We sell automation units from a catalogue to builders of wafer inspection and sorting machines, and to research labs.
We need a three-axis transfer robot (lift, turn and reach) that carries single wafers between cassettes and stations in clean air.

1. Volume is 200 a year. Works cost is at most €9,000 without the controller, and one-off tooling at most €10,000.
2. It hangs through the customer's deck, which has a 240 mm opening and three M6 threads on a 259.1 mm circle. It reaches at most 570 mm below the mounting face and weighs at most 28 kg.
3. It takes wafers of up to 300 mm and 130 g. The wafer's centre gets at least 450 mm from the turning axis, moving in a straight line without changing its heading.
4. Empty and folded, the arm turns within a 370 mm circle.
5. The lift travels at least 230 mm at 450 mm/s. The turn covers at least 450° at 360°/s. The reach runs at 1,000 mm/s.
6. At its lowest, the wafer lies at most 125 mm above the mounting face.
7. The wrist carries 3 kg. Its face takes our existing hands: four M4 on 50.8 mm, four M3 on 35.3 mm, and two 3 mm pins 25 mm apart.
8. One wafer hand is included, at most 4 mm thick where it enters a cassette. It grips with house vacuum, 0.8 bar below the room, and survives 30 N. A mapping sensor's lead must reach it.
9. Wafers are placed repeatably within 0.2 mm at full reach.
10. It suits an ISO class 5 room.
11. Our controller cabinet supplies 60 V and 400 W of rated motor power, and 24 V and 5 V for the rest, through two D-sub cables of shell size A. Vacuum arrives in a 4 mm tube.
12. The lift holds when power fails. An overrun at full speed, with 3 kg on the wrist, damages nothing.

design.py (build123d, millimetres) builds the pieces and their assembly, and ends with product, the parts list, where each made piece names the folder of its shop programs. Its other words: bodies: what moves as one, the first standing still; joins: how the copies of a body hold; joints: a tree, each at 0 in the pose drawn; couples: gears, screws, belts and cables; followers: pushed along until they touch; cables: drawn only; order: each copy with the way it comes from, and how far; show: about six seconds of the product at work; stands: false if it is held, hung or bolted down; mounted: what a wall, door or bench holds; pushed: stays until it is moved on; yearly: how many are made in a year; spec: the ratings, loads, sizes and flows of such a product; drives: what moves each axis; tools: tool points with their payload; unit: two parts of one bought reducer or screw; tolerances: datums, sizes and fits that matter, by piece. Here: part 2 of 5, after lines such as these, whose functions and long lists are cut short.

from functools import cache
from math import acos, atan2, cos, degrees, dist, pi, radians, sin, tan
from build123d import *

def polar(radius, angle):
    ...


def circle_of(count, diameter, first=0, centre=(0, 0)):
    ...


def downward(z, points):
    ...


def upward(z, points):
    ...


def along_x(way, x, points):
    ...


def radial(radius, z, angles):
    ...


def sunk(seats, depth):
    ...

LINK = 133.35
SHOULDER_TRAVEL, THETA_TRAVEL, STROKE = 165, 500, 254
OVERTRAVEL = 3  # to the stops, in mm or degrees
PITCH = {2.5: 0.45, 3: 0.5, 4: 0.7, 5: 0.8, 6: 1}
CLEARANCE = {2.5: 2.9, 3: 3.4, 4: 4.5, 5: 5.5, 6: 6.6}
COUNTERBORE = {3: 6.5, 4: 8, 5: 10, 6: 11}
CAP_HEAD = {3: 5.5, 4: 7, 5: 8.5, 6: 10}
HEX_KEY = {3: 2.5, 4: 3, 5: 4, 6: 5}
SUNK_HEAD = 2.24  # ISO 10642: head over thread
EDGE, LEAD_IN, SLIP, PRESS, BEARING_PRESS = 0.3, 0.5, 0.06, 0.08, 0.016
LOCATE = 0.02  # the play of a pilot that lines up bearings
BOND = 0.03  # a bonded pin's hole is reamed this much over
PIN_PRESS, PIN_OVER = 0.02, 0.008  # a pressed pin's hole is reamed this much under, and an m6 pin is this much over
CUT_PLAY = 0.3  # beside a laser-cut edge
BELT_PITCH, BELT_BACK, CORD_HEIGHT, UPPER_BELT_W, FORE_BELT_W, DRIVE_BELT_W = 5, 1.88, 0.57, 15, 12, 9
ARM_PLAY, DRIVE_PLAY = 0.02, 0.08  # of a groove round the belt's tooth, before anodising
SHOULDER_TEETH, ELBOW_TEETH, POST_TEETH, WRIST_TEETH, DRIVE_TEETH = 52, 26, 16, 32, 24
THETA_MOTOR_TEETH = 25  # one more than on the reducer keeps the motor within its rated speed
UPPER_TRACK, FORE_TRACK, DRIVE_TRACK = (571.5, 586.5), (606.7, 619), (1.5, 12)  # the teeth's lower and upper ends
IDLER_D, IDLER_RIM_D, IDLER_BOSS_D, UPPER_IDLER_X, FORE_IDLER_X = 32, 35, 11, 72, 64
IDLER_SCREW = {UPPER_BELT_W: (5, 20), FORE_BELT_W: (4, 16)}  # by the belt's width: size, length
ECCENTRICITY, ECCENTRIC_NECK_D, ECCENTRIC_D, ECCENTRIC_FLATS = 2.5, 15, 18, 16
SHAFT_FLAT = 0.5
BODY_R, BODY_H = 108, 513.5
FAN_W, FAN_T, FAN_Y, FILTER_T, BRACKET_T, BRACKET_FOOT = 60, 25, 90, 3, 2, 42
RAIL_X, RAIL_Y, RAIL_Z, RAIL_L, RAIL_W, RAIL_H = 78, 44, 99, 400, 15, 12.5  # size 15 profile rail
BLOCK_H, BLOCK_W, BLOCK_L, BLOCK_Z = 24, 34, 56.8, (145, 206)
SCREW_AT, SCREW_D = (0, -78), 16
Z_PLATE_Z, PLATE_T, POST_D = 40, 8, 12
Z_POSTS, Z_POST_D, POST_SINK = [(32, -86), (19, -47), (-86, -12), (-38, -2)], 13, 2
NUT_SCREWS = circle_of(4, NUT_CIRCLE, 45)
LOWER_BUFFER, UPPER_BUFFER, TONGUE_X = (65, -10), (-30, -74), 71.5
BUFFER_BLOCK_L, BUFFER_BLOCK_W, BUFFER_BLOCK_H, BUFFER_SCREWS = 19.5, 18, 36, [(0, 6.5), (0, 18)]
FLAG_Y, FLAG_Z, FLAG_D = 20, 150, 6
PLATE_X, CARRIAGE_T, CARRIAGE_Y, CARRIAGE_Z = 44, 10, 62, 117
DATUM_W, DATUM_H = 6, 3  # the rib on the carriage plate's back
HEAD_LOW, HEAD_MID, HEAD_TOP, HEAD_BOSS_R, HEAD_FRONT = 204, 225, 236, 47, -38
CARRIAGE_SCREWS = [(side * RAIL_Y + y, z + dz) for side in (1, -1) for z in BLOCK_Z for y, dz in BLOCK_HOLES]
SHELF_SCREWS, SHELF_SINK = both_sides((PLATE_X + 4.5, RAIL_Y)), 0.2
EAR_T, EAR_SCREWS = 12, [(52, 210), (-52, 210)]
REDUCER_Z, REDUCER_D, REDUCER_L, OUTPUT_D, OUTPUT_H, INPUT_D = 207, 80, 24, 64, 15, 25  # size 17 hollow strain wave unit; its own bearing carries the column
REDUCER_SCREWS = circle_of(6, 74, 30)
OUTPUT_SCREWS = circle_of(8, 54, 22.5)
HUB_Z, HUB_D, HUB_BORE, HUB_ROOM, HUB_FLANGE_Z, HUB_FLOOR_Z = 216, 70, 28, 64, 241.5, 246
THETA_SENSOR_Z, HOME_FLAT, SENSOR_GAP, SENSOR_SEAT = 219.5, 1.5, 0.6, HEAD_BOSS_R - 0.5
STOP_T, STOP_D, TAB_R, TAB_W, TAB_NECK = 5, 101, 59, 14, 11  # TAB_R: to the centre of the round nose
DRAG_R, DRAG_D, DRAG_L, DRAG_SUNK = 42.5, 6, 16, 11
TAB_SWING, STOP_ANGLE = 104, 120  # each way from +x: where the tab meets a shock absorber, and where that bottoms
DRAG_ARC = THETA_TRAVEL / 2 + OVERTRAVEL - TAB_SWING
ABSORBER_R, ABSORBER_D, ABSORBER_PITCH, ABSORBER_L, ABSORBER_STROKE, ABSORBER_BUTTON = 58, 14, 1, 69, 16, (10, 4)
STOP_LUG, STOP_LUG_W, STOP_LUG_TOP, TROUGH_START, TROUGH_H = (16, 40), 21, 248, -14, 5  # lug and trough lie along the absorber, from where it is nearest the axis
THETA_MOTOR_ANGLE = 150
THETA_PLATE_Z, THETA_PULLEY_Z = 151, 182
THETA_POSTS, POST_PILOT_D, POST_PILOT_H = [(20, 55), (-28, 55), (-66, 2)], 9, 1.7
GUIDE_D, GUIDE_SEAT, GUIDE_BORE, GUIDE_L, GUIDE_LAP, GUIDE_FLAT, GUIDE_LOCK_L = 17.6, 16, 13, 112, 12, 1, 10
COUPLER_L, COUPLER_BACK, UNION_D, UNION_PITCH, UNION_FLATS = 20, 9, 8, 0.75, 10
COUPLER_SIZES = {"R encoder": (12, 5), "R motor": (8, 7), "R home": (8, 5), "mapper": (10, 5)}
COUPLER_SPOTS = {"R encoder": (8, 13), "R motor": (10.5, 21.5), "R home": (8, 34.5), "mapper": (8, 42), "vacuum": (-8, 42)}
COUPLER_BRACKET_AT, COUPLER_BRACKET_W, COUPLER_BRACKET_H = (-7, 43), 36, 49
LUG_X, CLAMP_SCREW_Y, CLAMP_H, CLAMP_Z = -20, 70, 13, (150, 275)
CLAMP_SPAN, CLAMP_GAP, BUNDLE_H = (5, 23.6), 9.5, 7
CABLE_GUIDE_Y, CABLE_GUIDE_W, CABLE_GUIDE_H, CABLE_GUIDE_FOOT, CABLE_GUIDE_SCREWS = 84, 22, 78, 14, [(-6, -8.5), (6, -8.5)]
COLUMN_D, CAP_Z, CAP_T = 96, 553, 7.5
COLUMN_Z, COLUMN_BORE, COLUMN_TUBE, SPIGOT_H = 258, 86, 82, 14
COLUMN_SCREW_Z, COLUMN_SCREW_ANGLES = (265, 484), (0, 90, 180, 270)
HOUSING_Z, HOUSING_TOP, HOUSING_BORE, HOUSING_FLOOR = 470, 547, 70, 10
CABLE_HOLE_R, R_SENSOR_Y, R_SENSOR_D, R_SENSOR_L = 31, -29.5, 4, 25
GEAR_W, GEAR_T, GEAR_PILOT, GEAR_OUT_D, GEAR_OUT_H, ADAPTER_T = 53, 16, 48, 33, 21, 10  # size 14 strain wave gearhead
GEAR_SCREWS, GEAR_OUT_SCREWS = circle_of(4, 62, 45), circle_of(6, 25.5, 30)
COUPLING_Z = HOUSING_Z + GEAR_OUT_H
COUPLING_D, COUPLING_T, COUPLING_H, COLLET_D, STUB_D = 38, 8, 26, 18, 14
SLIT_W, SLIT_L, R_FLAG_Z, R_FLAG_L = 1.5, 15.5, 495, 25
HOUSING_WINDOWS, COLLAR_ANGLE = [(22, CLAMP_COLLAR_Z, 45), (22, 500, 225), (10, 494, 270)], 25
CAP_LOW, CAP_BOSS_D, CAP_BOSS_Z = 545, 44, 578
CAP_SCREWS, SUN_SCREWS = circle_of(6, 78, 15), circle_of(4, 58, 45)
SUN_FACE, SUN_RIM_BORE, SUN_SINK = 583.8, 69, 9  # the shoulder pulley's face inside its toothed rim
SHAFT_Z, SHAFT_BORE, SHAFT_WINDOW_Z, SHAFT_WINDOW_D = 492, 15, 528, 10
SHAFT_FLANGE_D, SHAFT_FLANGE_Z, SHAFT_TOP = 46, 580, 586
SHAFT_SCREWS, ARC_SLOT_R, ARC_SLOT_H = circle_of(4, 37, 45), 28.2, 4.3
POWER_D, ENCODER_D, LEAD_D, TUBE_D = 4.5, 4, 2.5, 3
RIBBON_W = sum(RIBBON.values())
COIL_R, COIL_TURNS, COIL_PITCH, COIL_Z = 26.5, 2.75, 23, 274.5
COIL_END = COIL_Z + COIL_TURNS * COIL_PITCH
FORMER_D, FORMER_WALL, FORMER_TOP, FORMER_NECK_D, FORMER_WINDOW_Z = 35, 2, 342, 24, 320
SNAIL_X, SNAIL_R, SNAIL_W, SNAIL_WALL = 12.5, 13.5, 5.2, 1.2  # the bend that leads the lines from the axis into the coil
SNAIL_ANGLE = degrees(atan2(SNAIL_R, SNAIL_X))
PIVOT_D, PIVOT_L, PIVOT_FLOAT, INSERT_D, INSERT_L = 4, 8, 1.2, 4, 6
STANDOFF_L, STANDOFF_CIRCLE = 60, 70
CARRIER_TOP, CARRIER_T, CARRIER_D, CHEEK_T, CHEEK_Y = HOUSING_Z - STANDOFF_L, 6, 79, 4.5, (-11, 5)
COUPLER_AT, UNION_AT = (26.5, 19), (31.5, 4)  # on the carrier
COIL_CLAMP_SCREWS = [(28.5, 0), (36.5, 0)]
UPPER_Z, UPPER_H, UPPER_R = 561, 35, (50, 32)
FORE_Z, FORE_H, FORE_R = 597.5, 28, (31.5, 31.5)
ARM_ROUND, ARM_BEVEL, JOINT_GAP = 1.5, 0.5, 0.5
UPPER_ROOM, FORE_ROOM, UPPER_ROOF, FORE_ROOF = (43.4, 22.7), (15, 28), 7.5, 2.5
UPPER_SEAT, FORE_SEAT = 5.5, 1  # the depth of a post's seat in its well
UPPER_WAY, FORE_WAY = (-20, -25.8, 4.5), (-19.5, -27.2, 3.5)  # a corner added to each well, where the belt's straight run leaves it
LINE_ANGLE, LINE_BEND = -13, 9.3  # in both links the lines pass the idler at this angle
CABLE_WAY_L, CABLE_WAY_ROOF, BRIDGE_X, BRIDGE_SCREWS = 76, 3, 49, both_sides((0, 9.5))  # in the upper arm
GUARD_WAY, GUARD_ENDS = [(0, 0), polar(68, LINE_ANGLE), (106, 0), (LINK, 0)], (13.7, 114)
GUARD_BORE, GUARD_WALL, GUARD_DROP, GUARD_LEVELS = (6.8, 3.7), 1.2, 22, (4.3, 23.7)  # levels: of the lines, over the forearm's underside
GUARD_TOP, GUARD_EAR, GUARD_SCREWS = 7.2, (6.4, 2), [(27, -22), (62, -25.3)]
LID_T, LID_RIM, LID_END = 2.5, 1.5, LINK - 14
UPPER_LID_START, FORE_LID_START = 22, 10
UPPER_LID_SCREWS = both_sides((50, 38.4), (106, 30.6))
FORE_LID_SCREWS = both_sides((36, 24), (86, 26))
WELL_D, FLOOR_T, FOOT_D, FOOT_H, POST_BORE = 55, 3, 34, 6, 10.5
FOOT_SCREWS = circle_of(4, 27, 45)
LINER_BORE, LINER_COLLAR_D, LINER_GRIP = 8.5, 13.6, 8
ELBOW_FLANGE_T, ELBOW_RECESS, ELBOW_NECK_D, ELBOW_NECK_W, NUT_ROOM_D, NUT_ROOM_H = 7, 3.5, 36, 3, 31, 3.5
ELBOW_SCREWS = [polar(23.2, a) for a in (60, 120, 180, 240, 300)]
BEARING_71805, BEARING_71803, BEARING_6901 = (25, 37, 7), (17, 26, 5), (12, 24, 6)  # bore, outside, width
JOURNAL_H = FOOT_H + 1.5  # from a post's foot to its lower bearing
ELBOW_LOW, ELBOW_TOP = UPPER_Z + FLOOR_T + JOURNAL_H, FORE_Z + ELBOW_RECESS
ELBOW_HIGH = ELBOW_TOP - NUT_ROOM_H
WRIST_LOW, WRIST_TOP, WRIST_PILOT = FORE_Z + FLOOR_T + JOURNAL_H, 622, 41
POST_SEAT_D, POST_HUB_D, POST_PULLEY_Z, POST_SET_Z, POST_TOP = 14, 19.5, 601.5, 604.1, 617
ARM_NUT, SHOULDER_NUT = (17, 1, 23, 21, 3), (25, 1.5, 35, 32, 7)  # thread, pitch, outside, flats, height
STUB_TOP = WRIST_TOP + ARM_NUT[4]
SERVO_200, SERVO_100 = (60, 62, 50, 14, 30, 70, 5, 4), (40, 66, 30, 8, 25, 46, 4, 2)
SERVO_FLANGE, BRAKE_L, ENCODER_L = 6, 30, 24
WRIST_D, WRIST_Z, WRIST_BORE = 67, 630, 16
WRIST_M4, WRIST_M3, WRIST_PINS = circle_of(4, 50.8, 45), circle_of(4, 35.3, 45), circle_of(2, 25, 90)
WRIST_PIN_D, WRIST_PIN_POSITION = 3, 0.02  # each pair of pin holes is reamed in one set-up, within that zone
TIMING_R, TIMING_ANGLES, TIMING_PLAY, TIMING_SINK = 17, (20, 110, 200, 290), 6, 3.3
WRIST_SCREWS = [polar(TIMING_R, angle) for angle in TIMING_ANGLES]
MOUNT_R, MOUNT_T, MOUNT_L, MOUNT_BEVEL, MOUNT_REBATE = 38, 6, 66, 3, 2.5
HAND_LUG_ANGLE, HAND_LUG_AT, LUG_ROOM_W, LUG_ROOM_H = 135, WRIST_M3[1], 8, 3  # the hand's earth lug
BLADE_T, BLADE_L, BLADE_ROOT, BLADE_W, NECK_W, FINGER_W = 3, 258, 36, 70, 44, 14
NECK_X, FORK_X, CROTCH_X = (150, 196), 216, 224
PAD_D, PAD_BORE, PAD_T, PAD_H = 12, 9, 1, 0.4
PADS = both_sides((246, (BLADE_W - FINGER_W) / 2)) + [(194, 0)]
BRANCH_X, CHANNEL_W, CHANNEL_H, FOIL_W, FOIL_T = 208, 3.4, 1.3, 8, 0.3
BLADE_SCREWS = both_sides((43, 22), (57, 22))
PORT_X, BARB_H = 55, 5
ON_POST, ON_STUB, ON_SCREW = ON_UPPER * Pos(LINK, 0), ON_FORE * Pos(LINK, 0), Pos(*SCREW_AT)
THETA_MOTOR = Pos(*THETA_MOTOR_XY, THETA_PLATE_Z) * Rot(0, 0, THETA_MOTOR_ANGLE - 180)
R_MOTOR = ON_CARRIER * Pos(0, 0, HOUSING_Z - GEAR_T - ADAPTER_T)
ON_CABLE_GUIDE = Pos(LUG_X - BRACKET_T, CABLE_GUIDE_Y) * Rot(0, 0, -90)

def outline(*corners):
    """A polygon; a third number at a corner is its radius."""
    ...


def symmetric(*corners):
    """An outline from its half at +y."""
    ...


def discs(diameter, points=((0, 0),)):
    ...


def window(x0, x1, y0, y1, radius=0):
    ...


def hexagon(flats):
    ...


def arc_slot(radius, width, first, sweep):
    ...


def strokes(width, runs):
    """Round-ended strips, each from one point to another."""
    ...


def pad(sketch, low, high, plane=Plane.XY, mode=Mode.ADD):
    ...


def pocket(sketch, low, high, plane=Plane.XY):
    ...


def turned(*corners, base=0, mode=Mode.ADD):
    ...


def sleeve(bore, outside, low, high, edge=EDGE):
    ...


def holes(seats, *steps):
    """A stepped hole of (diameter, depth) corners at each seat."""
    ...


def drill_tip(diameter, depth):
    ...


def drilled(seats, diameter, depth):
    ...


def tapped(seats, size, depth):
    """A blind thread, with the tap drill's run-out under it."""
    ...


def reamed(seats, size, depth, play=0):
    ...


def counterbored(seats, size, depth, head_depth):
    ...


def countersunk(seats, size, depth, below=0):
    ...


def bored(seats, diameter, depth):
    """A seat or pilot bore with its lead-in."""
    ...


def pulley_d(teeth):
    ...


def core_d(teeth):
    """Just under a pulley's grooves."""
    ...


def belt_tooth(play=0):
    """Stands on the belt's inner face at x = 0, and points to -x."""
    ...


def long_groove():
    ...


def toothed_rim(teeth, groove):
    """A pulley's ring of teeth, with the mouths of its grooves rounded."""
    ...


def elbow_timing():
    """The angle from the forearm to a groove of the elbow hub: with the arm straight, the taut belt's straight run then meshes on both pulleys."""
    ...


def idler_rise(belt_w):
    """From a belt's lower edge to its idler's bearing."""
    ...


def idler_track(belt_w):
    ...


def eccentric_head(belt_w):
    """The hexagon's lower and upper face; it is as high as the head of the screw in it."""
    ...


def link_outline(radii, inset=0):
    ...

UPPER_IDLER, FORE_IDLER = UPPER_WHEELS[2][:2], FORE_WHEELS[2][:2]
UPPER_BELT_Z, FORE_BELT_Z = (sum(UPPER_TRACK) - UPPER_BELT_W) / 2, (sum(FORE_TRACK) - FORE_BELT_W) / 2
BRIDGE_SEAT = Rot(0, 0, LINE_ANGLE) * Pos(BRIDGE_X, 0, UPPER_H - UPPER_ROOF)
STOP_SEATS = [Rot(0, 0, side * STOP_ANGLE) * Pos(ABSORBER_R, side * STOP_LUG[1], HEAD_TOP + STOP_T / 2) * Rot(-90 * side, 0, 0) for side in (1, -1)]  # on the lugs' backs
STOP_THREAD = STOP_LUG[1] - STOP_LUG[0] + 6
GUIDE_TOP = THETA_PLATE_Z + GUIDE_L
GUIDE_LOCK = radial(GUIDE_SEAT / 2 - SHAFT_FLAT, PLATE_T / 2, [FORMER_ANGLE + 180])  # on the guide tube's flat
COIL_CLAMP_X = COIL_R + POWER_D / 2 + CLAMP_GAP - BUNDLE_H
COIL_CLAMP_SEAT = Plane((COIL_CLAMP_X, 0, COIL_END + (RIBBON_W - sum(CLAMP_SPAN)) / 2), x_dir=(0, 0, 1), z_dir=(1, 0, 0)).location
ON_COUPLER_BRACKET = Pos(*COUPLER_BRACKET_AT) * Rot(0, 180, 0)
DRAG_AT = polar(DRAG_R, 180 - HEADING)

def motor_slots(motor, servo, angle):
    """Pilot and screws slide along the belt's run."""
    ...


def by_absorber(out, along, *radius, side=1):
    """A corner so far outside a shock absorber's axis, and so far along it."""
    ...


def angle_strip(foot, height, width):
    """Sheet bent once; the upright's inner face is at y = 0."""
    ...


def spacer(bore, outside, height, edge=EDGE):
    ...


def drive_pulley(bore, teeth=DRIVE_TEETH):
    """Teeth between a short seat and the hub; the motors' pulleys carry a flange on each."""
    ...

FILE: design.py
def make_carriage_plate():
    """Its front is at x = 0. The rib lies against the ground sides of one rail's blocks, and so squares the top edge, which carries the head, to that rail within 0.4 mrad."""
    height, datum = HEAD_MID - CARRIAGE_Z, BLOCK_W / 2 - RAIL_Y
    with BuildPart() as plate:
        pad(outline((-CARRIAGE_Y, 0, 5), (CARRIAGE_Y, 0, 5), (CARRIAGE_Y, height), (-CARRIAGE_Y, height)), 0, CARRIAGE_T, Plane.YZ)
        pad(window(CARRIAGE_T, CARRIAGE_T + DATUM_H, datum, datum + DATUM_W), 0, height)
        counterbored(along_x(1, 0, [(y, z - CARRIAGE_Z) for y, z in CARRIAGE_SCREWS]), 4, CARRIAGE_T, 4.5)
        drilled(along_x(1, 0, [(y, z - CARRIAGE_Z) for y, z in EAR_SCREWS]), 5, CARRIAGE_T)  # M5
        drilled(along_x(1, 0, [(FLAG_Y, FLAG_Z - CARRIAGE_Z)]), FLAG_D + BOND, CARRIAGE_T)  # reamed
        tapped(downward(height, [(x - PLATE_X, y) for x, y in SHELF_SCREWS]), 4, 11)
    return plate.part


# ---------------------------------------------------------------- Theta


def make_carriage_head():
    """Holds the reducer below and the stop ring above. One lug takes the ball nut, two the shock absorbers, and a tongue meets the lower Z buffer."""
    mid, top, back = HEAD_MID - HEAD_LOW, HEAD_TOP - HEAD_LOW, PLATE_X + CARRIAGE_T - 0.2
    ear, face = PLATE_X - EAR_T, REDUCER_Z - HEAD_LOW
    left, right = (LOWER_BUFFER[1] + side * BUFFER_BLOCK_W / 2 for side in (-1, 1))
    half, (front, rear), lug_top = STOP_LUG_W / 2, STOP_LUG, STOP_LUG_TOP - HEAD_LOW
    edge = [(half, rear), (-half - 6, rear, 5.5), (-half - 6, rear + 20, 4)]  # behind a lug, and out to the third post
    nose = [by_absorber(*corner) for corner in edge] + [by_absorber(*corner, side=-1) for corner in edge[::-1]]
    (x, y), slope = nose[0], tan(radians(STOP_ANGLE - 90))
    with BuildPart() as head:
        pad(discs(2 * HEAD_BOSS_R), 0, mid)
        pad(window(ear, PLATE_X, -CARRIAGE_Y, CARRIAGE_Y), 0, mid)
        pocket(window(PLATE_X, BODY_R, -CARRIAGE_Y, CARRIAGE_Y), 0, mid)
        fillet([e for e in head.edges().filter_by(Axis.Z) if abs(e.center().X - ear) < 0.1 and abs(e.center().Y) < 40], 7)
        pocket(window(-10, 10, SENSOR_SEAT, CARRIAGE_Y), 0, mid)  # a flat for the sensor's nut
        pad(outline((back, -CARRIAGE_Y, 2), (back, left, 5.5), (TONGUE_X, left, 4), (TONGUE_X, right, 4), (back, right, 5.5), (back, CARRIAGE_Y, 2),
                    (x + (CARRIAGE_Y - y) / slope, CARRIAGE_Y, 6), *nose, (HEAD_FRONT, (x - HEAD_FRONT) * slope - y, 8.5),
                    (HEAD_FRONT, -85, 10), (-22, -101, 10), (26, -101, 14), (26, -CARRIAGE_Y, 6)), mid, top)
        pad(discs(POST_PILOT_D - SLIP, THETA_POSTS), mid - POST_PILOT_H, mid)
        for side in (1, -1):
            place = Rot(0, 0, side * STOP_ANGLE) * Pos(ABSORBER_R, 0)
            pad(place * window(-half, half, *sorted((side * front, side * rear))), top, lug_top)
            pocket(place * window(-ABSORBER_D / 2 - 0.5, ABSORBER_D / 2 + 0.5, *sorted((side * TROUGH_START, side * (front - 0.5))), 5.5), top - TROUGH_H, top)
        pocket(discs(STOP_D + 2), top, lug_top)
        pocket(discs(OUTPUT_D + 2), 0, top)
        bored(downward(top, [(0, 0)]), REDUCER_D + 2, HEAD_TOP - HUB_Z + 1)
        bored(upward(0, [(0, 0)]), REDUCER_D, face)
        drilled(upward(face, REDUCER_SCREWS), 3, 9)  # M3
        drilled(upward(mid, [SCREW_AT]), SCREW_D + 4, top - mid)
        drilled([ON_SCREW * s for s in upward(mid, NUT_SCREWS)], 5, top - mid)  # M5
        drilled(upward(mid - POST_PILOT_H, THETA_POSTS), 5, top - mid + POST_PILOT_H)  # M5
        countersunk(downward(top, SHELF_SCREWS), 4, top - mid, SHELF_SINK)
        drilled(along_x(1, ear, [(y, z - HEAD_LOW) for y, z in EAR_SCREWS]), CLEARANCE[5], EAR_T)
        drilled(radial(SENSOR_SEAT, THETA_SENSOR_Z - HEAD_LOW, [90]), 5, 8)  # M5 x 0.5
        drilled([Pos(0, 0, -HEAD_LOW) * seat for seat in STOP_SEATS], ABSORBER_D, STOP_THREAD)  # M14 x 1
    return head.part


def make_theta_hub():
    """Bolted straight to the reducer's output, which its skirt centres on; the flat on the skirt marks home."""
    seat, spigot, top = REDUCER_Z + OUTPUT_H, COLUMN_BORE - SLIP, COLUMN_Z + SPIGOT_H
    with BuildPart() as hub:
        turned((HUB_BORE, seat, EDGE), (OUTPUT_D, seat), (OUTPUT_D, HUB_Z, LEAD_IN), (HUB_D, HUB_Z, LEAD_IN), (HUB_D, HUB_FLANGE_Z), (COLUMN_D, HUB_FLANGE_Z, EDGE),
               (COLUMN_D, COLUMN_Z, EDGE), (spigot, COLUMN_Z), (spigot, top, 1), (HUB_ROOM, top, LEAD_IN), (HUB_ROOM, HUB_FLOOR_Z), (HUB_BORE, HUB_FLOOR_Z, EDGE), base=HUB_Z)
        pocket(window(-20, 20, HUB_D / 2 - HOME_FLAT, HUB_D), 0, 2 * (THETA_SENSOR_Z - HUB_Z))
        drilled(upward(seat - HUB_Z, OUTPUT_SCREWS), CLEARANCE[3], HUB_FLOOR_Z - seat)
        reamed(upward(HUB_FLANGE_Z - HUB_Z, [DRAG_AT]), DRAG_D, DRAG_SUNK, -PIN_PRESS)
        drilled(radial(spigot / 2, COLUMN_SCREW_Z[0] - HUB_Z, COLUMN_SCREW_ANGLES), 4, 12)  # M4
    return hub.part


def make_stop_ring():
    """The hub's pin runs to the end of the slot, then drags the tab round to a shock absorber. The round nose pushes along the absorber's rod."""
    with BuildPart() as ring:
        pad(discs(STOP_D), 0, STOP_T)
        pad(window(0, TAB_R, -TAB_NECK / 2, TAB_NECK / 2), 0, STOP_T)
        pad(discs(TAB_W, [(TAB_R, 0)]), 0, STOP_T)
        fillet([e for e in ring.edges().filter_by(Axis.Z) if abs(e.center().Y) > 1], 1.5)
        pocket(discs(HUB_D + 2 * CUT_PLAY), 0, STOP_T)
        pocket(arc_slot(DRAG_R, DRAG_D + 2 * CUT_PLAY, 180 - DRAG_ARC, 2 * DRAG_ARC), 0, STOP_T)
    return ring.part


def make_theta_motor_plate():
    with BuildPart() as plate:
        pad(outline((16, -16, 14), (29, 61.5, 7), (LUG_X, 61.5, 3.5), (LUG_X, 97, 1), (LUG_X - 13, 97, 3), (-91, 44, 15), (-74, -7, 7), (-30, 4, 20), (-12, -16, 14)), 0, PLATE_T)
        motor_slots(THETA_MOTOR, SERVO_100, THETA_MOTOR_ANGLE)
        bored(downward(PLATE_T, [(0, 0)]), GUIDE_SEAT, PLATE_T)
        drilled(sunk(GUIDE_LOCK, -GUIDE_LOCK_L), 3, GUIDE_LOCK_L)  # M3
        drilled([ON_COUPLER_BRACKET * seat for seat in downward(0, CABLE_GUIDE_SCREWS)], 3, PLATE_T)  # M3
        bored(downward(PLATE_T, THETA_POSTS), POST_PILOT_D, POST_SINK)
        drilled(upward(0, THETA_POSTS), CLEARANCE[5], PLATE_T)
        drilled([ON_CABLE_GUIDE * seat for seat in downward(PLATE_T, CABLE_GUIDE_SCREWS)], 3, PLATE_T)  # M3
        tapped(along_x(-1, LUG_X, [(CLAMP_SCREW_Y, PLATE_T / 2)]), 4, 11)
    return plate.part


def make_cable_guide():
    """Backs the moving leg of the rolling loop, as the spine backs the standing one."""
    with BuildPart() as guide:
        angle_strip(CABLE_GUIDE_FOOT, CABLE_GUIDE_H, CABLE_GUIDE_W)
        drilled(downward(BRACKET_T, CABLE_GUIDE_SCREWS), CLEARANCE[3], BRACKET_T)
    return guide.part


def make_theta_post():
    """Piloted at both ends, so that the motor plate centres the guide tube in the reducer's hollow shaft."""
    bore, pilot, top = CLEARANCE[6], POST_PILOT_D - SLIP, HEAD_MID - THETA_PLATE_Z - PLATE_T
    with BuildPart() as pillar:
        turned((bore, -POST_PILOT_H, EDGE), (pilot, -POST_PILOT_H, EDGE), (pilot, 0), (POST_D, 0, EDGE), (POST_D, top, EDGE),
               (POST_PILOT_D, top, EDGE), (POST_PILOT_D, top - POST_SINK), (bore, top - POST_SINK))
    return pillar.part


def coupler_cut_out(name):
    if name == "vacuum":
        return discs(UNION_D + CUT_PLAY)
    width, height = (size / 2 + CUT_PLAY / 2 for size in COUPLER_SIZES[name])
    return window(-width, width, -height, height)


def make_coupler_bracket():
    """Hangs under the carriage, where a hand reaches it, and holds the couplers at which the column's five lines part."""
    with BuildPart() as bracket:
        angle_strip(CABLE_GUIDE_FOOT, COUPLER_BRACKET_H, COUPLER_BRACKET_W)
        for name, spot in COUPLER_SPOTS.items():
            pocket(Pos(*spot) * coupler_cut_out(name), -BRACKET_T, 0, Plane.XZ)
        drilled(downward(BRACKET_T, CABLE_GUIDE_SCREWS), CLEARANCE[3], BRACKET_T)
    return bracket.part


def make_guide_tube():
    """Stands still inside the reducer's fast hollow shaft, keeps the lines off it, and carries the coil's former. It goes in with the column;
    its shoulder rests on the plate, and a set screw holds it by the lower flat."""
    with BuildPart() as tube:
        turned((GUIDE_BORE, 0, LEAD_IN), (GUIDE_SEAT - SLIP, 0, LEAD_IN), (GUIDE_SEAT - SLIP, PLATE_T), (GUIDE_D, PLATE_T), (GUIDE_D, GUIDE_L, EDGE), (GUIDE_BORE, GUIDE_L, EDGE))
        pocket(window(-GUIDE_D, SHAFT_FLAT - GUIDE_SEAT / 2, -6, 6), 0, PLATE_T - 1)
        pocket(window(-GUIDE_D, GUIDE_FLAT - GUIDE_D / 2, -6, 6), GUIDE_L - GUIDE_LAP - 1, GUIDE_L)
    return tube.part


def make_theta_motor_pulley():
    return drive_pulley(SERVO_100[3], THETA_MOTOR_TEETH)


def make_reducer_pulley():
    return drive_pulley(INPUT_D)


# ---------------------------------------------------------------- Column and R drive


def make_column():
    length, seat = CAP_Z - COLUMN_Z, HOUSING_Z - COLUMN_Z
    with BuildPart() as column:
        turned((COLUMN_BORE, 0, LEAD_IN), (COLUMN_D, 0, 1), (COLUMN_D, length, EDGE), (COLUMN_BORE, length, LEAD_IN),
               (COLUMN_BORE, seat - 2), (COLUMN_TUBE, seat - 5), (COLUMN_TUBE, SPIGOT_H + 5), (COLUMN_BORE, SPIGOT_H + 2))
        for z in COLUMN_SCREW_Z:
            countersunk(radial(COLUMN_D / 2, z - COLUMN_Z, COLUMN_SCREW_ANGLES), 4, 7, below=0.4)
    return column.part


def make_column_cap():
    """Closes the column; its boss holds the shoulder's bearings and centres the fixed pulley."""
    _, seat, width = BEARING_71805
    top, spigot, pilot, boss = CAP_Z + CAP_T, COLUMN_BORE - SLIP, HOUSING_BORE - LOCATE, CAP_BOSS_D - LOCATE
    with BuildPart() as cap:
        turned((seat, CAP_LOW, LEAD_IN), (pilot, CAP_LOW, LEAD_IN), (pilot, HOUSING_TOP), (spigot, HOUSING_TOP, LEAD_IN), (spigot, CAP_Z), (COLUMN_D, CAP_Z, EDGE),
               (COLUMN_D, top, EDGE), (boss, top), (boss, CAP_BOSS_Z, LEAD_IN), (seat, CAP_BOSS_Z, LEAD_IN), (seat, CAP_BOSS_Z - width),
               (seat - 3, CAP_BOSS_Z - width), (seat - 3, CAP_LOW + width), (seat, CAP_LOW + width), base=CAP_LOW)
        counterbored(downward(top - CAP_LOW, CAP_SCREWS), 4, top - HOUSING_TOP, 4.5)
        drilled(downward(top - CAP_LOW, SUN_SCREWS), 4, top - CAP_LOW)  # M4
    return cap.part


def make_gear_housing():
    outside, height = COLUMN_BORE - SLIP, HOUSING_TOP - HOUSING_Z
    with BuildPart() as housing:
        turned((GEAR_PILOT, 0, LEAD_IN), (outside, 0, 1), (outside, height, EDGE), (HOUSING_BORE, height, LEAD_IN), (HOUSING_BORE, HOUSING_FLOOR), (GEAR_PILOT, HOUSING_FLOOR, EDGE))
        tapped(downward(height, CAP_SCREWS), 4, 9)
        drilled(upward(0, GEAR_SCREWS), 4, HOUSING_FLOOR)  # M4
        tapped(upward(0, circle_of(2, STANDOFF_CIRCLE)), 4, 7.1)
        drilled(upward(0, [(0, CABLE_HOLE_R)]), 7.5, HOUSING_FLOOR)
        drilled(upward(0, [(0, R_SENSOR_Y)]), R_SENSOR_D + 0.1, HOUSING_FLOOR)
        drilled(radial(outside / 2, HOUSING_FLOOR / 2, [-90]), CLEARANCE[3], 4)
        drilled(radial(outside / 2, HOUSING_FLOOR / 2, [-90]), 3, outside / 2 + R_SENSOR_Y)  # M3, locks the sensor from outside
        drilled(radial(outside / 2, COLUMN_SCREW_Z[1] - HOUSING_Z, COLUMN_SCREW_ANGLES), 4, 9)  # M4
        for diameter, z, angle in HOUSING_WINDOWS:
            drilled(radial(outside / 2, z - HOUSING_Z, [angle]), diameter, 12)
    return housing.part


def make_motor_adapter():
    with BuildPart() as adapter:
        pad(window(-GEAR_W / 2, GEAR_W / 2, -GEAR_W / 2, GEAR_W / 2, 4), 0, ADAPTER_T)
        pad(discs(38 - SLIP), ADAPTER_T, ADAPTER_T + 2)
        bored(upward(0, [(0, 0)]), SERVO_100[2], ADAPTER_T + 2)
        drilled(upward(0, GEAR_SCREWS), CLEARANCE[4], ADAPTER_T)
        drilled(upward(0, circle_of(2, SERVO_100[5], 90)), 4, ADAPTER_T)  # M4
    return adapter.part


def make_coil_former():
    """Stands on the guide tube. The lines rise through its foot and are potted in the snail, which is the coil's standing end. Heights count from the robot's foot."""
    socket, floor, top = GUIDE_TOP - GUIDE_LAP, COIL_Z - SNAIL_WALL, COIL_Z + RIBBON_W
    room, roof = FORMER_D - 2 * FORMER_WALL, FORMER_TOP - INSERT_L - 2
    snail, sweep, seat = Pos(SNAIL_X, SNAIL_R), 90 + SNAIL_ANGLE, GUIDE_D + 0.2
    with BuildPart() as former:
        pad(snail * discs(2 * (SNAIL_R + SNAIL_WALL) + SNAIL_W), floor, top)
        pad(snail * outline((0, 0), *[polar(4 * SNAIL_R, angle) for angle in (-90, 0, SNAIL_ANGLE)]), floor, top, mode=Mode.INTERSECT)
        pad(snail * discs(2 * SNAIL_R - SNAIL_W), floor, top)
        turned((0, socket), (FORMER_NECK_D, socket, 1), (FORMER_NECK_D, socket + 3), (FORMER_D, GUIDE_TOP - 2), (FORMER_D, FORMER_TOP, 1), (0, FORMER_TOP))
        turned((0, socket), (seat + 1, socket), (seat, socket + LEAD_IN), (seat, GUIDE_TOP), (GUIDE_BORE, GUIDE_TOP), (GUIDE_BORE, top + 1), (room, top + 1), (room, roof),
               (INSERT_D, roof), (INSERT_D, FORMER_TOP), (0, FORMER_TOP), mode=Mode.SUBTRACT)
        pad(window(-seat / 2 - 1, GUIDE_FLAT - seat / 2, -5, 5), socket + 1, GUIDE_TOP)
        pocket(symmetric((0, GUIDE_BORE / 2 - 0.5), (SNAIL_X, SNAIL_W / 2 + 0.4)), GUIDE_TOP, top + 1)
        pocket(snail * arc_slot(SNAIL_R, SNAIL_W, -90, sweep), COIL_Z, FORMER_WINDOW_Z)
    return former.part


def make_coil_carrier():
    """A stirrup round the R motor. Its foot steadies the former and clamps the coil's turning end; its deck holds coupler and union. Heights count from the robot's foot."""
    side, deck = SERVO_100[0] / 2 + 1, CARRIER_TOP - CARRIER_T
    under = R_MOTOR.position.Z - SERVO_100[1] - ENCODER_L - 0.8
    screws = [COIL_CLAMP_SEAT * seat for seat in downward(0, COIL_CLAMP_SCREWS)]
    low, high = screws[0].position.Z - 4.5, screws[1].position.Z + 4.5
    saddle, back = COIL_R - POWER_D / 2, FORMER_D / 2 + 1
    with BuildPart() as carrier:
        pad(discs(CARRIER_D), deck, CARRIER_TOP)
        pocket(window(-side, side, -side, CARRIER_D), deck, CARRIER_TOP)
        pocket(discs(7, [polar(-R_SENSOR_Y, 225)]), deck, CARRIER_TOP)  # for the R sensor's lead
        pocket(window(side, CARRIER_D, COUPLER_AT[1] - 8, CARRIER_D), deck, CARRIER_TOP - BRACKET_T)
        pocket(Pos(*COUPLER_AT) * Rot(0, 0, 90) * coupler_cut_out("mapper"), deck, CARRIER_TOP)
        drilled(downward(CARRIER_TOP, [UNION_AT]), UNION_D + CUT_PLAY, CARRIER_T)
        drilled(downward(CARRIER_TOP, circle_of(2, STANDOFF_CIRCLE, -45)), CLEARANCE[4], CARRIER_T)
        # Cheeks and foot
        pad(outline((-side - CHEEK_T, deck), (-side - CHEEK_T, under - 4, 2), (saddle, under - 4), (saddle, low), (side + CHEEK_T, low), (side + CHEEK_T, deck),
                    (side, deck), (side, under), (-side, under), (-side, deck)), -CHEEK_Y[1], -CHEEK_Y[0], Plane.XZ)
        sleeve(PIVOT_D + CUT_PLAY, FORMER_D, FORMER_TOP + PIVOT_FLOAT, under)
        drilled(downward(under, [(0, 0)]), 8.5, under - FORMER_TOP - PIVOT_L + PIVOT_FLOAT)
        # The clamp's rounded saddle, and the boss for its screws
        pad(window(back, saddle, *CHEEK_Y), COIL_END + 1.2, under - 2)
        pocket(window(back, CARRIER_D, -CARRIER_D, CARRIER_D) - discs(2 * SNAIL_R, [(saddle - SNAIL_R + 0.1, 0)]), COIL_END, low)
        pad(window(side, COIL_CLAMP_X, -CHEEK_Y[1], CHEEK_Y[1]), low, high)
        drilled(screws, INSERT_D, INSERT_L + 1.5)
    return carrier.part


def make_coil_clamp():
    with BuildPart() as strip:
        pad(window(CLAMP_SPAN[0], COIL_CLAMP_SCREWS[1][0] + 4.5, -4.5, 4.5, 1), 0, BRACKET_T)
        drilled(downward(BRACKET_T, COIL_CLAMP_SCREWS), CLEARANCE[3], BRACKET_T)
    return strip.part


def make_coupling():
    """A flange with a slit nose, which a clamp collar squeezes onto the shoulder shaft: about 45 Nm without play."""
    with BuildPart() as coupling:
        turned((STUB_D, 0), (GEAR_OUT_D, 0), (GEAR_OUT_D, -1.5, EDGE), (COUPLING_D, -1.5, EDGE), (COUPLING_D, COUPLING_T, EDGE), (COLLET_D, COUPLING_T),
               (COLLET_D, COUPLING_H, EDGE), (STUB_D, COUPLING_H, LEAD_IN))
        pocket(window(-COLLET_D, COLLET_D, -SLIT_W / 2, SLIT_W / 2), COUPLING_H - SLIT_L, COUPLING_H)
        drilled(downward(COUPLING_T, GEAR_OUT_SCREWS), CLEARANCE[4], COUPLING_T)
        drilled(radial(COUPLING_D / 2, R_FLAG_Z - COUPLING_Z, [180]), 4, 13)  # M4
    return coupling.part

def make_shoulder_shaft():
    journal, thread_z = BEARING_71805[0], CAP_LOW - SHOULDER_NUT[4] - 1
    neck_z = COUPLING_Z + COUPLING_H + 1
    with BuildPart() as shaft:
        turned((0, SHAFT_Z), (STUB_D - LOCATE, SHAFT_Z, LEAD_IN), (STUB_D - LOCATE, neck_z), (22, neck_z, LEAD_IN), (22, thread_z), (journal, thread_z, 1), (journal, CAP_BOSS_Z),
               (28.5, CAP_BOSS_Z), (28.5, SHAFT_FLANGE_Z), (SHAFT_FLANGE_D - SLIP, SHAFT_FLANGE_Z, EDGE), (SHAFT_FLANGE_D - SLIP, SHAFT_TOP, EDGE), (0, SHAFT_TOP), base=SHAFT_Z)
        holes(downward(SHAFT_TOP - SHAFT_Z, [(0, 0)]), (SHAFT_BORE + 2, 0), (SHAFT_BORE, 1), *drill_tip(SHAFT_BORE, SHAFT_TOP - SHAFT_WINDOW_Z + 5))
        drilled(radial(11, SHAFT_WINDOW_Z - SHAFT_Z, [180]), SHAFT_WINDOW_D, 11)
        pocket(window(STUB_D / 2 - SHAFT_FLAT, STUB_D, -5, 5), 0, 2 * (R_FLAG_Z - SHAFT_Z))  # the flag pin clocks the shaft by this flat
        holes(upward(SHAFT_FLANGE_Z - SHAFT_Z, SHAFT_SCREWS), (7.4, 0), (7.4, 3), (CLEARANCE[4], 3), (CLEARANCE[4], SHAFT_TOP - SHAFT_FLANGE_Z))
    return shaft.part


def bearing_spacer(bearing, outside, span):
    """Ground to the measured length of the shoulder between the outer rings, so that the pair has its own preload."""
    return spacer(bearing[0] + 0.1, outside, span - 2 * bearing[2], 0.2)


def make_shoulder_spacer():
    return bearing_spacer(BEARING_71805, 28.5, CAP_BOSS_Z - CAP_LOW)


def locknut(size, nose):
    """Its nose, at z = 0, bears on the inner ring alone."""
    thread, _, outside, flats, height = size
    with BuildPart() as nut:
        turned((thread, 0), (nose, 0), (nose, 0.5), (outside, 0.5, EDGE), (outside, height), (thread, height))
        pad(hexagon(flats), 0, height, mode=Mode.INTERSECT)
    return nut.part


def make_shoulder_locknut():
    return locknut(SHOULDER_NUT, 28.5)


def stop_slot():
    return arc_slot(ARC_SLOT_R, 5.4, 180 - SHOULDER_TRAVEL - OVERTRAVEL, SHOULDER_TRAVEL + 2 * OVERTRAVEL)


def make_shoulder_pulley():
    """Fixed to the column. The arm's stop pin runs in the slot in its face, over the sunk heads of its screws."""
    foot, floor, (low, top) = CAP_Z + CAP_T, CAP_BOSS_Z - 1, UPPER_TRACK
    core, face = core_d(SHOULDER_TEETH), SUN_FACE - foot
    with BuildPart() as pulley:
        turned((CAP_BOSS_D, foot, LEAD_IN), (core, foot, EDGE), (core, top), (SUN_RIM_BORE, top, EDGE), (SUN_RIM_BORE, SUN_FACE), (SHAFT_FLANGE_D + 2, SUN_FACE, EDGE),
               (SHAFT_FLANGE_D + 2, floor), (CAP_BOSS_D, floor), base=foot)
        pad(toothed_rim(SHOULDER_TEETH, long_groove()), low - foot, top - foot)
        pocket(stop_slot(), face - ARC_SLOT_H, face)
        counterbored(downward(face, SUN_SCREWS), 4, face, SUN_SINK)
    return pulley.part


# ---------------------------------------------------------------- Arm


def cut_short(shape, start, end, radius):
    """What lies of an outline between start and end along the link, with the new corners rounded."""
    band = window(start, end, -LINK, LINK)
    with BuildSketch() as sketch:
        add(shape)
        add(band, mode=Mode.INTERSECT)
        fillet([v for v in sketch.vertices() if min(abs(v.X - start), abs(v.X - end)) < 0.01], radius)
    return sketch.sketch


def link_shell(radii, height, seat_depth):
    """A link's blank with its rounded upper edge, and the well at its far end in which the next joint's post stands."""
    far = Pos(LINK, 0)
    with BuildPart() as link:
        pad(link_outline(radii), 0, height)
        fillet(link.edges().group_by(Axis.Z)[-1], ARM_ROUND)
        chamfer(link.edges().group_by(Axis.Z)[0], ARM_BEVEL)
        bored(downward(height, [(LINK, 0)]), WELL_D, height - FLOOR_T - seat_depth)
        bored(downward(FLOOR_T + seat_depth, [(LINK, 0)]), FOOT_D, seat_depth)
        countersunk([far * seat for seat in upward(0, FOOT_SCREWS)], 3, FLOOR_T)
    return link.part


def belt_room(radii, idler):
    """The pocket for a belt, with a bay in which the idler clears at every setting of its eccentric."""
    room = cut_short(link_outline(radii), -LINK, LID_END, 4.5)
    with BuildSketch() as sketch:
        add(room)
        with Locations((idler[0] + ECCENTRICITY, idler[1])):
            Circle(IDLER_RIM_D / 2 + ECCENTRICITY + 0.4)
    return sketch.sketch


def belt_way(x, y, radius):
    return window(LINK + x, LINK, y, 0, radius)


def idler_boss(idler, belt_z, belt_w, roof):
    screw, (size, length), width = [(idler[0] + ECCENTRICITY, idler[1])], IDLER_SCREW[belt_w], BEARING_6901[2]
    low = belt_z + idler_rise(belt_w) + width
    pad(discs(IDLER_BOSS_D, screw), low, roof)
    tapped(upward(low, screw), size, length + eccentric_head(belt_w)[1] - width + 1.6 * PITCH[size])


def make_upper_arm():
    roof, seat = UPPER_H - UPPER_ROOF, SHAFT_TOP - UPPER_Z
    with BuildPart() as arm:
        add(link_shell(UPPER_R, UPPER_H, UPPER_SEAT))
        pocket(cut_short(link_outline(UPPER_R, LID_RIM), UPPER_LID_START, LID_END, 4.5), 0, LID_T)
        pocket(belt_room(UPPER_ROOM, UPPER_IDLER), 0, roof)
        pocket(belt_way(*UPPER_WAY), UPPER_TRACK[0] - 1 - UPPER_Z, UPPER_H)
        pad(discs(SUN_RIM_BORE - 2), seat - 1, roof)
        pocket(Rot(0, 0, LINE_ANGLE) * window(-7, CABLE_WAY_L, -6, 6, 5), seat - 1, UPPER_H - CABLE_WAY_ROOF)  # cable way over the shaft and pulley
        bored(upward(seat - 1, [(0, 0)]), SHAFT_FLANGE_D, 1)
        idler_boss(UPPER_IDLER, UPPER_BELT_Z - UPPER_Z, UPPER_BELT_W, roof)
        tapped(upward(seat, SHAFT_SCREWS), 4, 6.5)
        reamed(upward(seat - 1, [(-ARC_SLOT_R, 0)]), 5, 7, BOND)
        tapped([BRIDGE_SEAT * seat for seat in upward(0, BRIDGE_SCREWS)], 2.5, 4.8)
        tapped(upward(LID_T, UPPER_LID_SCREWS), 2.5, 6.5)
    return arm.part


def make_line_bridge():
    """Holds the lines up in their way, clear of the shoulder pulley's rim."""
    with BuildPart() as bridge:
        pad(window(-4, 4, -13.5, 13.5, 2), 0, BRACKET_T)
        drilled(downward(BRACKET_T, BRIDGE_SCREWS), CLEARANCE[2.5], BRACKET_T)
    return bridge.part


def guard_ears(play=0):
    return strokes(GUARD_EAR[0] + 2 * play, [((x, x * tan(radians(LINE_ANGLE))), (x, y)) for x, y in GUARD_SCREWS])


def make_forearm():
    roof = FORE_H - FORE_ROOF
    with BuildPart() as arm:
        add(link_shell(FORE_R, FORE_H, FORE_SEAT))
        pocket(cut_short(link_outline(FORE_R, LID_RIM), FORE_LID_START, LID_END, 4.5), 0, LID_T)
        bored(upward(0, [(0, 0)]), WELL_D - 2 * JOINT_GAP, ELBOW_RECESS)
        pocket(belt_room(FORE_ROOM, FORE_IDLER), 0, roof)
        pocket(belt_way(*FORE_WAY), FORE_TRACK[0] - 1 - FORE_Z, FORE_H)
        pocket(guard_ears(CUT_PLAY), 0, GUARD_TOP)
        tapped(upward(GUARD_TOP, GUARD_SCREWS), 2.5, 4.8)
        idler_boss(FORE_IDLER, FORE_BELT_Z - FORE_Z, FORE_BELT_W, roof)
        tapped(upward(ELBOW_RECESS, ELBOW_SCREWS), 3, 8)
        tapped(upward(LID_T, FORE_LID_SCREWS), 2.5, 6.5)
    return arm.part


def make_line_guard():
    """A closed chute that takes the lines down through the forearm belt's loop, and a channel, shut by the lid, that leads them under belt and idler to the wrist."""
    (width, depth), (low, high), (start, end) = GUARD_BORE, GUARD_LEVELS, GUARD_ENDS
    half, outside, bottom, top = depth / 2, width / 2 + GUARD_WALL, LID_T + CUT_PLAY, FORE_H - FORE_ROOF - CUT_PLAY
    near, far, tight, wide = GUARD_DROP - half, GUARD_DROP + half, LINE_BEND - half, LINE_BEND + half
    runs, upright, foot = list(zip(GUARD_WAY, GUARD_WAY[1:])), Plane.XZ.rotated((0, 0, LINE_ANGLE)), 2 * GUARD_DROP
    with BuildPart() as guard:
        pad(strokes(2 * outside, runs), bottom, GUARD_TOP)
        pad(outline((start, bottom), (foot, bottom), (foot, GUARD_TOP), (far + GUARD_WALL, GUARD_TOP, tight - GUARD_WALL), (far + GUARD_WALL, top), (start, top)), -outside, outside, upright)
        pad(guard_ears(), GUARD_TOP - GUARD_EAR[1], GUARD_TOP)
        pocket(window(-LINK, start, 0, top), -LINK, LINK, upright)
        pocket(window(end, 2 * LINK, -LINK, LINK), 0, top)
        pocket(discs(WELL_D), 0, ELBOW_RECESS + CUT_PLAY)
        pocket(strokes(width, [(polar(far + LINE_BEND + 2, LINE_ANGLE), GUARD_WAY[1]), *runs[1:]]), 0, low + half)
        pocket(outline((0, high - half), (near, high - half, tight), (near, low - half, wide), (foot, low - half), (foot, low + half), (far, low + half, tight),
                       (far, high + half, wide), (0, high + half)), -width / 2, width / 2, upright)
        for x0, x1, z0, z1 in ((0, near - 1, high, FORE_H), (far + 0.5, foot, 0, low + 1)):  # blunt lips
            pocket(window(x0, x1, z0, z1), -width / 2, width / 2, upright)
        drilled(downward(GUARD_TOP, GUARD_SCREWS), CLEARANCE[2.5], GUARD_EAR[1])
    return guard.part


def lid(radii, start, joint_d, screws):
    with BuildPart() as plate:
        pad(cut_short(link_outline(radii, LID_RIM + CUT_PLAY), start, LID_END - CUT_PLAY, 4.5), 0, LID_T)
        pocket(discs(joint_d + 2 * JOINT_GAP), 0, LID_T)
        pocket(window(0, start + 6, -LINK, LINK), 0, LID_T)
        countersunk(upward(0, screws), 2.5, LID_T)
    return plate.part


def make_upper_arm_lid():
    return lid(UPPER_R, UPPER_LID_START, COLUMN_D, UPPER_LID_SCREWS)


def make_forearm_lid():
    return lid(FORE_R, FORE_LID_START, WELL_D - 2 * JOINT_GAP, FORE_LID_SCREWS)


def post(*upper):
    """A hollow pivot on a bolted foot; the lines enter by a notch in the foot."""
    journal = BEARING_71803[0]
    with BuildPart() as pivot:
        turned((POST_BORE, 0, EDGE), (FOOT_D - SLIP, 0, EDGE), (FOOT_D - SLIP, FOOT_H, EDGE), (19.8, FOOT_H), (19.8, JOURNAL_H), (journal, JOURNAL_H), *upper)
        pocket(window(-FOOT_D, 0, -4, 4), 0, FOOT_H - 1)
        drilled(upward(0, FOOT_SCREWS), 3, FOOT_H)  # M3
    return pivot.part


def make_elbow_post():
    foot = UPPER_Z + FLOOR_T
    step, top, seat = POST_PULLEY_Z - foot, POST_TOP - foot, POST_SEAT_D - 0.03
    with BuildPart() as pivot:
        add(post((BEARING_71803[0], step, 0.7), (seat, step), (seat, top, EDGE), (POST_BORE, top, 0.8)))
        pocket(window(POST_SEAT_D / 2 - SHAFT_FLAT, POST_SEAT_D, -5, 5), step + 0.5, top)
    return pivot.part


def make_wrist_stub():
    top = STUB_TOP - FORE_Z - FLOOR_T
    return post((BEARING_71803[0], top, LEAD_IN), (POST_BORE, top, 0.8))


def liner(length, collar):
    """Keeps the lines off a pivot's steel and off the edge of its notch. Its collar rests on the pivot's top, at z = 0."""
    tight, slim = POST_BORE + PRESS, POST_BORE - 0.1
    with BuildPart() as tube:
        turned((LINER_BORE, -length, LEAD_IN), (slim, -length, 0.2), (slim, -LINER_GRIP - 1), (tight, -LINER_GRIP), (tight, 0), (LINER_COLLAR_D, 0),
               (LINER_COLLAR_D, collar, EDGE), (LINER_BORE, collar, 1.5))
    return tube.part


def make_elbow_liner():
    return liner(POST_TOP - UPPER_Z - FLOOR_T - FOOT_H + 1.3, FORE_TRACK[1] + 0.2 - POST_TOP)


def make_wrist_liner():
    return liner(STUB_TOP - FORE_Z - FLOOR_T - FOOT_H + 1.3, WRIST_Z - STUB_TOP)


def bearing_pair_bore(low, top):
    """Two bearing seats with a shoulder between them, from the top down."""
    _, seat, width = BEARING_71803
    return [(seat, top, EDGE), (seat, top - width), (seat - 2.5, top - width), (seat - 2.5, low + width), (seat, low + width), (seat, low, EDGE)]


def make_elbow_hub():
    """The elbow pulley and the flange that carries the forearm, in one. The grooves are milled from the open end, and run out in the neck."""
    rim, core, flange = pulley_d(ELBOW_TEETH), ELBOW_NECK_D, WELL_D - 2 * JOINT_GAP - SLIP
    neck_top, under = UPPER_TRACK[1] + ELBOW_NECK_W, ELBOW_TOP - ELBOW_FLANGE_T
    with BuildPart() as hub:
        turned((core, ELBOW_LOW), (core, neck_top), (rim, neck_top), (rim, under), (flange, under), (flange, ELBOW_TOP, LEAD_IN),
               (NUT_ROOM_D, ELBOW_TOP, EDGE), (NUT_ROOM_D, ELBOW_HIGH), *bearing_pair_bore(ELBOW_LOW, ELBOW_HIGH), base=ELBOW_LOW)
        pad(Rot(0, 0, elbow_timing()) * toothed_rim(ELBOW_TEETH, long_groove()), *(z - ELBOW_LOW for z in UPPER_TRACK))
        drilled(upward(under - ELBOW_LOW, ELBOW_SCREWS), CLEARANCE[3], ELBOW_FLANGE_T)
    return hub.part


def make_elbow_spacer():
    return bearing_spacer(BEARING_71803, 19.8, ELBOW_HIGH - ELBOW_LOW)


def make_wrist_spacer():
    return bearing_spacer(BEARING_71803, 19.8, WRIST_TOP - WRIST_LOW)


def make_arm_locknut():
    return locknut(ARM_NUT, 19.8)


def make_post_pulley():
    low, top = (z - POST_PULLEY_Z for z in FORE_TRACK)
    with BuildPart() as pulley:
        turned((POST_SEAT_D, 0, EDGE), (POST_HUB_D, 0, EDGE), (POST_HUB_D, top), (POST_SEAT_D, top, EDGE))
        pad(toothed_rim(POST_TEETH, belt_tooth(ARM_PLAY)), low, top)
        drilled(radial(POST_HUB_D / 2, POST_SET_Z - POST_PULLEY_Z, [0]), 3, POST_HUB_D / 2)  # M3
    return pulley.part


def make_wrist_pulley():
    """Its teeth reach down past the lower bearing, to just above the stub's foot."""
    core, skirt, (low, step) = core_d(WRIST_TEETH), FOOT_D + 2, FORE_TRACK
    with BuildPart() as pulley:
        turned((skirt, WRIST_LOW), (skirt, low, EDGE), (core, low), (core, step), (WRIST_PILOT - SLIP, step), (WRIST_PILOT - SLIP, WRIST_TOP, EDGE),
               *bearing_pair_bore(WRIST_LOW, WRIST_TOP), base=WRIST_LOW)
        pad(toothed_rim(WRIST_TEETH, belt_tooth(ARM_PLAY)), low - WRIST_LOW, step - WRIST_LOW)
        tapped(downward(WRIST_TOP - WRIST_LOW, WRIST_SCREWS), 3, 7)
    return pulley.part


def make_idler_roller(belt_w):
    """The bearing's lower face is at z = 0."""
    (_, seat, width), (low, high) = BEARING_6901, idler_track(belt_w)
    with BuildPart() as roller:
        turned((seat - BEARING_PRESS, low - 1, EDGE), (IDLER_RIM_D, low - 1), (IDLER_RIM_D, low), (IDLER_D, low), (IDLER_D, high), (IDLER_RIM_D, high), (IDLER_RIM_D, high + 1),
               (seat - 2.5, high + 1, EDGE), (seat - 2.5, width), (seat - BEARING_PRESS, width))
    return roller.part


def make_idler_eccentric(belt_w):
    """Its hexagon stands below the roller: a ring spanner turns and holds it while a key locks the screw."""
    (bore, _, width), (low, high) = BEARING_6901, eccentric_head(belt_w)
    with BuildPart() as eccentric:
        turned((0, low), (ECCENTRIC_D, low, LEAD_IN), (ECCENTRIC_D, high), (ECCENTRIC_NECK_D, high), (ECCENTRIC_NECK_D, 0), (bore, 0), (bore, width, EDGE), (0, width))
        pad(hexagon(ECCENTRIC_FLATS), low, width, mode=Mode.INTERSECT)
        counterbored(upward(low, [(ECCENTRICITY, 0)]), IDLER_SCREW[belt_w][0], width - low, high - low)
    return eccentric.part


# ---------------------------------------------------------------- Hand


def make_wrist_flange():
    under, top, room = FORE_Z + FORE_H + JOINT_GAP, WRIST_Z - WRIST_TOP, WRIST_TOP + ARM_NUT[4] + JOINT_GAP
    with BuildPart() as flange:
        turned((WRIST_PILOT, WRIST_TOP - 2, EDGE), (45, WRIST_TOP - 2, EDGE), (45, under), (WRIST_D, under, EDGE), (WRIST_D, WRIST_Z, EDGE), (WRIST_BORE, WRIST_Z, EDGE),
               (WRIST_BORE, room), (24, room), (24, WRIST_TOP), (WRIST_PILOT, WRIST_TOP), base=WRIST_TOP)
        for angle in TIMING_ANGLES:
            pocket(arc_slot(TIMING_R, COUNTERBORE[3], angle - TIMING_PLAY, 2 * TIMING_PLAY), top - TIMING_SINK, top)
            pocket(arc_slot(TIMING_R, CLEARANCE[3], angle - TIMING_PLAY, 2 * TIMING_PLAY), 0, top)
        drilled(downward(top, WRIST_M4), 4, WRIST_Z - under)  # M4
        drilled(downward(top, WRIST_M3), 3, top)  # M3
        reamed(downward(top, WRIST_PINS), WRIST_PIN_D, 2.5)
    return flange.part


def mount_outline():
    nose = symmetric((0, MOUNT_R), (MOUNT_L, BLADE_W / 2))
    with BuildSketch() as sketch:
        Circle(MOUNT_R)
        Rectangle(MOUNT_R, 2 * MOUNT_R, align=(Align.MIN, Align.CENTER), mode=Mode.SUBTRACT)
        add(nose)
    return sketch.sketch


def lug_room():
    with BuildSketch() as sketch:
        SlotCenterPoint(Vector(HAND_LUG_AT) / 2, HAND_LUG_AT, LUG_ROOM_W)
    return sketch.sketch


def make_blade_mount():
    with BuildPart() as mount:
        pad(mount_outline(), 0, MOUNT_T)
        chamfer(mount.edges().group_by(Axis.Z)[-1].sort_by(Axis.X)[-1], MOUNT_BEVEL)
        pocket(window(BLADE_ROOT, MOUNT_L, -MOUNT_R, MOUNT_R), 0, MOUNT_REBATE)
        pocket(lug_room(), 0, LUG_ROOM_H)
        bored(downward(MOUNT_T, [(0, 0)]), WRIST_BORE, MOUNT_T)
        countersunk(downward(MOUNT_T, WRIST_M4), 4, MOUNT_T)
        drilled(downward(MOUNT_T, WRIST_PINS), WRIST_PIN_D, MOUNT_T)  # reamed
        drilled(downward(MOUNT_T, BLADE_SCREWS), 3, MOUNT_T)  # M3
        drilled(downward(MOUNT_T, [(PORT_X, 0)]), 5, MOUNT_T)  # M5
        drilled(upward(MOUNT_REBATE, [(PORT_X, 0)]), 8.2, 0.8)  # for O-ring 6 x 1
    return mount.part


def channel(width):
    """The vacuum way from the blade's root, past the first pad, branching to the other two."""
    x, y = PADS[0]
    runs = [((PORT_X, 0), (BRANCH_X, 0))] + [run for s in (1, -1) for run in (((BRANCH_X, 0), (FORK_X + 6, s * y)), ((FORK_X + 6, s * y), (x, s * y)))]
    return strokes(width, runs)


def make_wafer_fork():
    half, inner = BLADE_W / 2, BLADE_W / 2 - FINGER_W
    root = MOUNT_R - (MOUNT_R - half) * BLADE_ROOT / MOUNT_L
    with BuildPart() as blade:
        pad(symmetric((BLADE_ROOT, root), (MOUNT_L, half), (NECK_X[0], NECK_W / 2, 150), (NECK_X[1], NECK_W / 2, 25), (FORK_X, half, 25),
                      (BLADE_L, half, 5), (BLADE_L, inner, 5), (CROTCH_X, inner, 18)), 0, BLADE_T)
        pocket(discs(PAD_D + CUT_PLAY, PADS), BLADE_T + PAD_H - PAD_T, BLADE_T)
        pocket(channel(FOIL_W + 2 * CUT_PLAY), 0, FOIL_T)
        pocket(channel(CHANNEL_W), 0, CHANNEL_H)
        drilled(upward(0, PADS + [(PORT_X, 0)]), 2, BLADE_T)
        countersunk(upward(0, BLADE_SCREWS), 3, BLADE_T)
    return blade.part


def make_suction_ring():
    with BuildPart() as ring:
        pad(discs(PAD_D), 0, PAD_T)
        pocket(discs(PAD_BORE), 0, PAD_T)
    return ring.part


def make_channel_foil():
    with BuildPart() as foil:
        pad(channel(FOIL_W), 0, FOIL_T)
    return foil.part


# ---------------------------------------------------------------- Standard parts


def shank(size, length, top=0):
    return [(0, -length), (size, -length, 0.12 * size), (size, top)]


@cache
def make_cap_screw(size, length):
    with BuildPart() as screw:
        turned(*shank(size, length), (CAP_HEAD[size], 0), (CAP_HEAD[size], size, size / 10), (0, size))
        pocket(hexagon(HEX_KEY[size]), 0.45 * size, size)
    return screw.part


@cache
def make_sunk_screw(size, length):
    with BuildPart() as screw:
        turned(*shank(size, length, (1 - SUNK_HEAD) * size / 2), (SUNK_HEAD * size, 0), (0, 0))
        pocket(hexagon(0.63 * size), -0.44 * size, 0)
    return screw.part


@cache
def make_button_screw(size, length):
    with BuildPart() as screw:
        turned(*shank(size, length), (1.9 * size, 0), (1.9 * size, 0.55 * size), (0, 0.55 * size))
        fillet(screw.edges().sort_by(Axis.Z)[-1], 0.48 * size)
        pocket(hexagon(0.63 * size), 0.2 * size, size)
    return screw.part


def make_cover_screw():
    """DIN 965 M4 x 8."""
    with BuildPart() as screw:
        turned(*shank(4, 8, -2.2), (7.5, -0.45), (7.5, 0), (0, 0))
        pocket(window(-2.2, 2.2, -0.5, 0.5), -1.8, 0)
        pocket(window(-0.5, 0.5, -2.2, 2.2), -1.8, 0)
    return screw.part


@cache
def make_set_screw(size, length):
    with BuildPart() as screw:
        turned(*shank(size, length), (0, 0))
        pocket(hexagon(size / 2), -0.39 * min(length, 6), 0)
    return screw.part


@cache
def make_nut(size, flats, height):
    with BuildPart() as nut:
        turned((size, 0), (1.16 * flats, 0, 0.08 * flats), (1.16 * flats, height, 0.08 * flats), (size, height))
        pad(hexagon(flats + 0.01), 0, height, mode=Mode.INTERSECT)
    return nut.part


@cache
def make_nylon_nut(size, flats, body, height):
    with BuildPart() as nut:
        add(make_nut(size, flats, body))
        turned((size, body), (0.94 * flats, body), (0.94 * flats, height, 0.5), (size, height))
    return nut.part


@cache
def make_dowel(size, length):
    with BuildPart() as pin:
        turned((0, 0), (size, 0, size / 10), (size, length, size / 10), (0, length))
    return pin.part


def make_pivot_screw():
    with BuildPart() as screw:
        turned(*shank(3, 7), (PIVOT_D, 0), (PIVOT_D, PIVOT_L), (7, PIVOT_L), (7, PIVOT_L + 3, EDGE), (0, PIVOT_L + 3))
        pocket(hexagon(2), PIVOT_L + 1.2, PIVOT_L + 3)
    return screw.part


def make_insert():
    with BuildPart() as insert:
        turned((3, -INSERT_L), (INSERT_D, -INSERT_L), (INSERT_D, 0), (3, 0))
    return insert.part
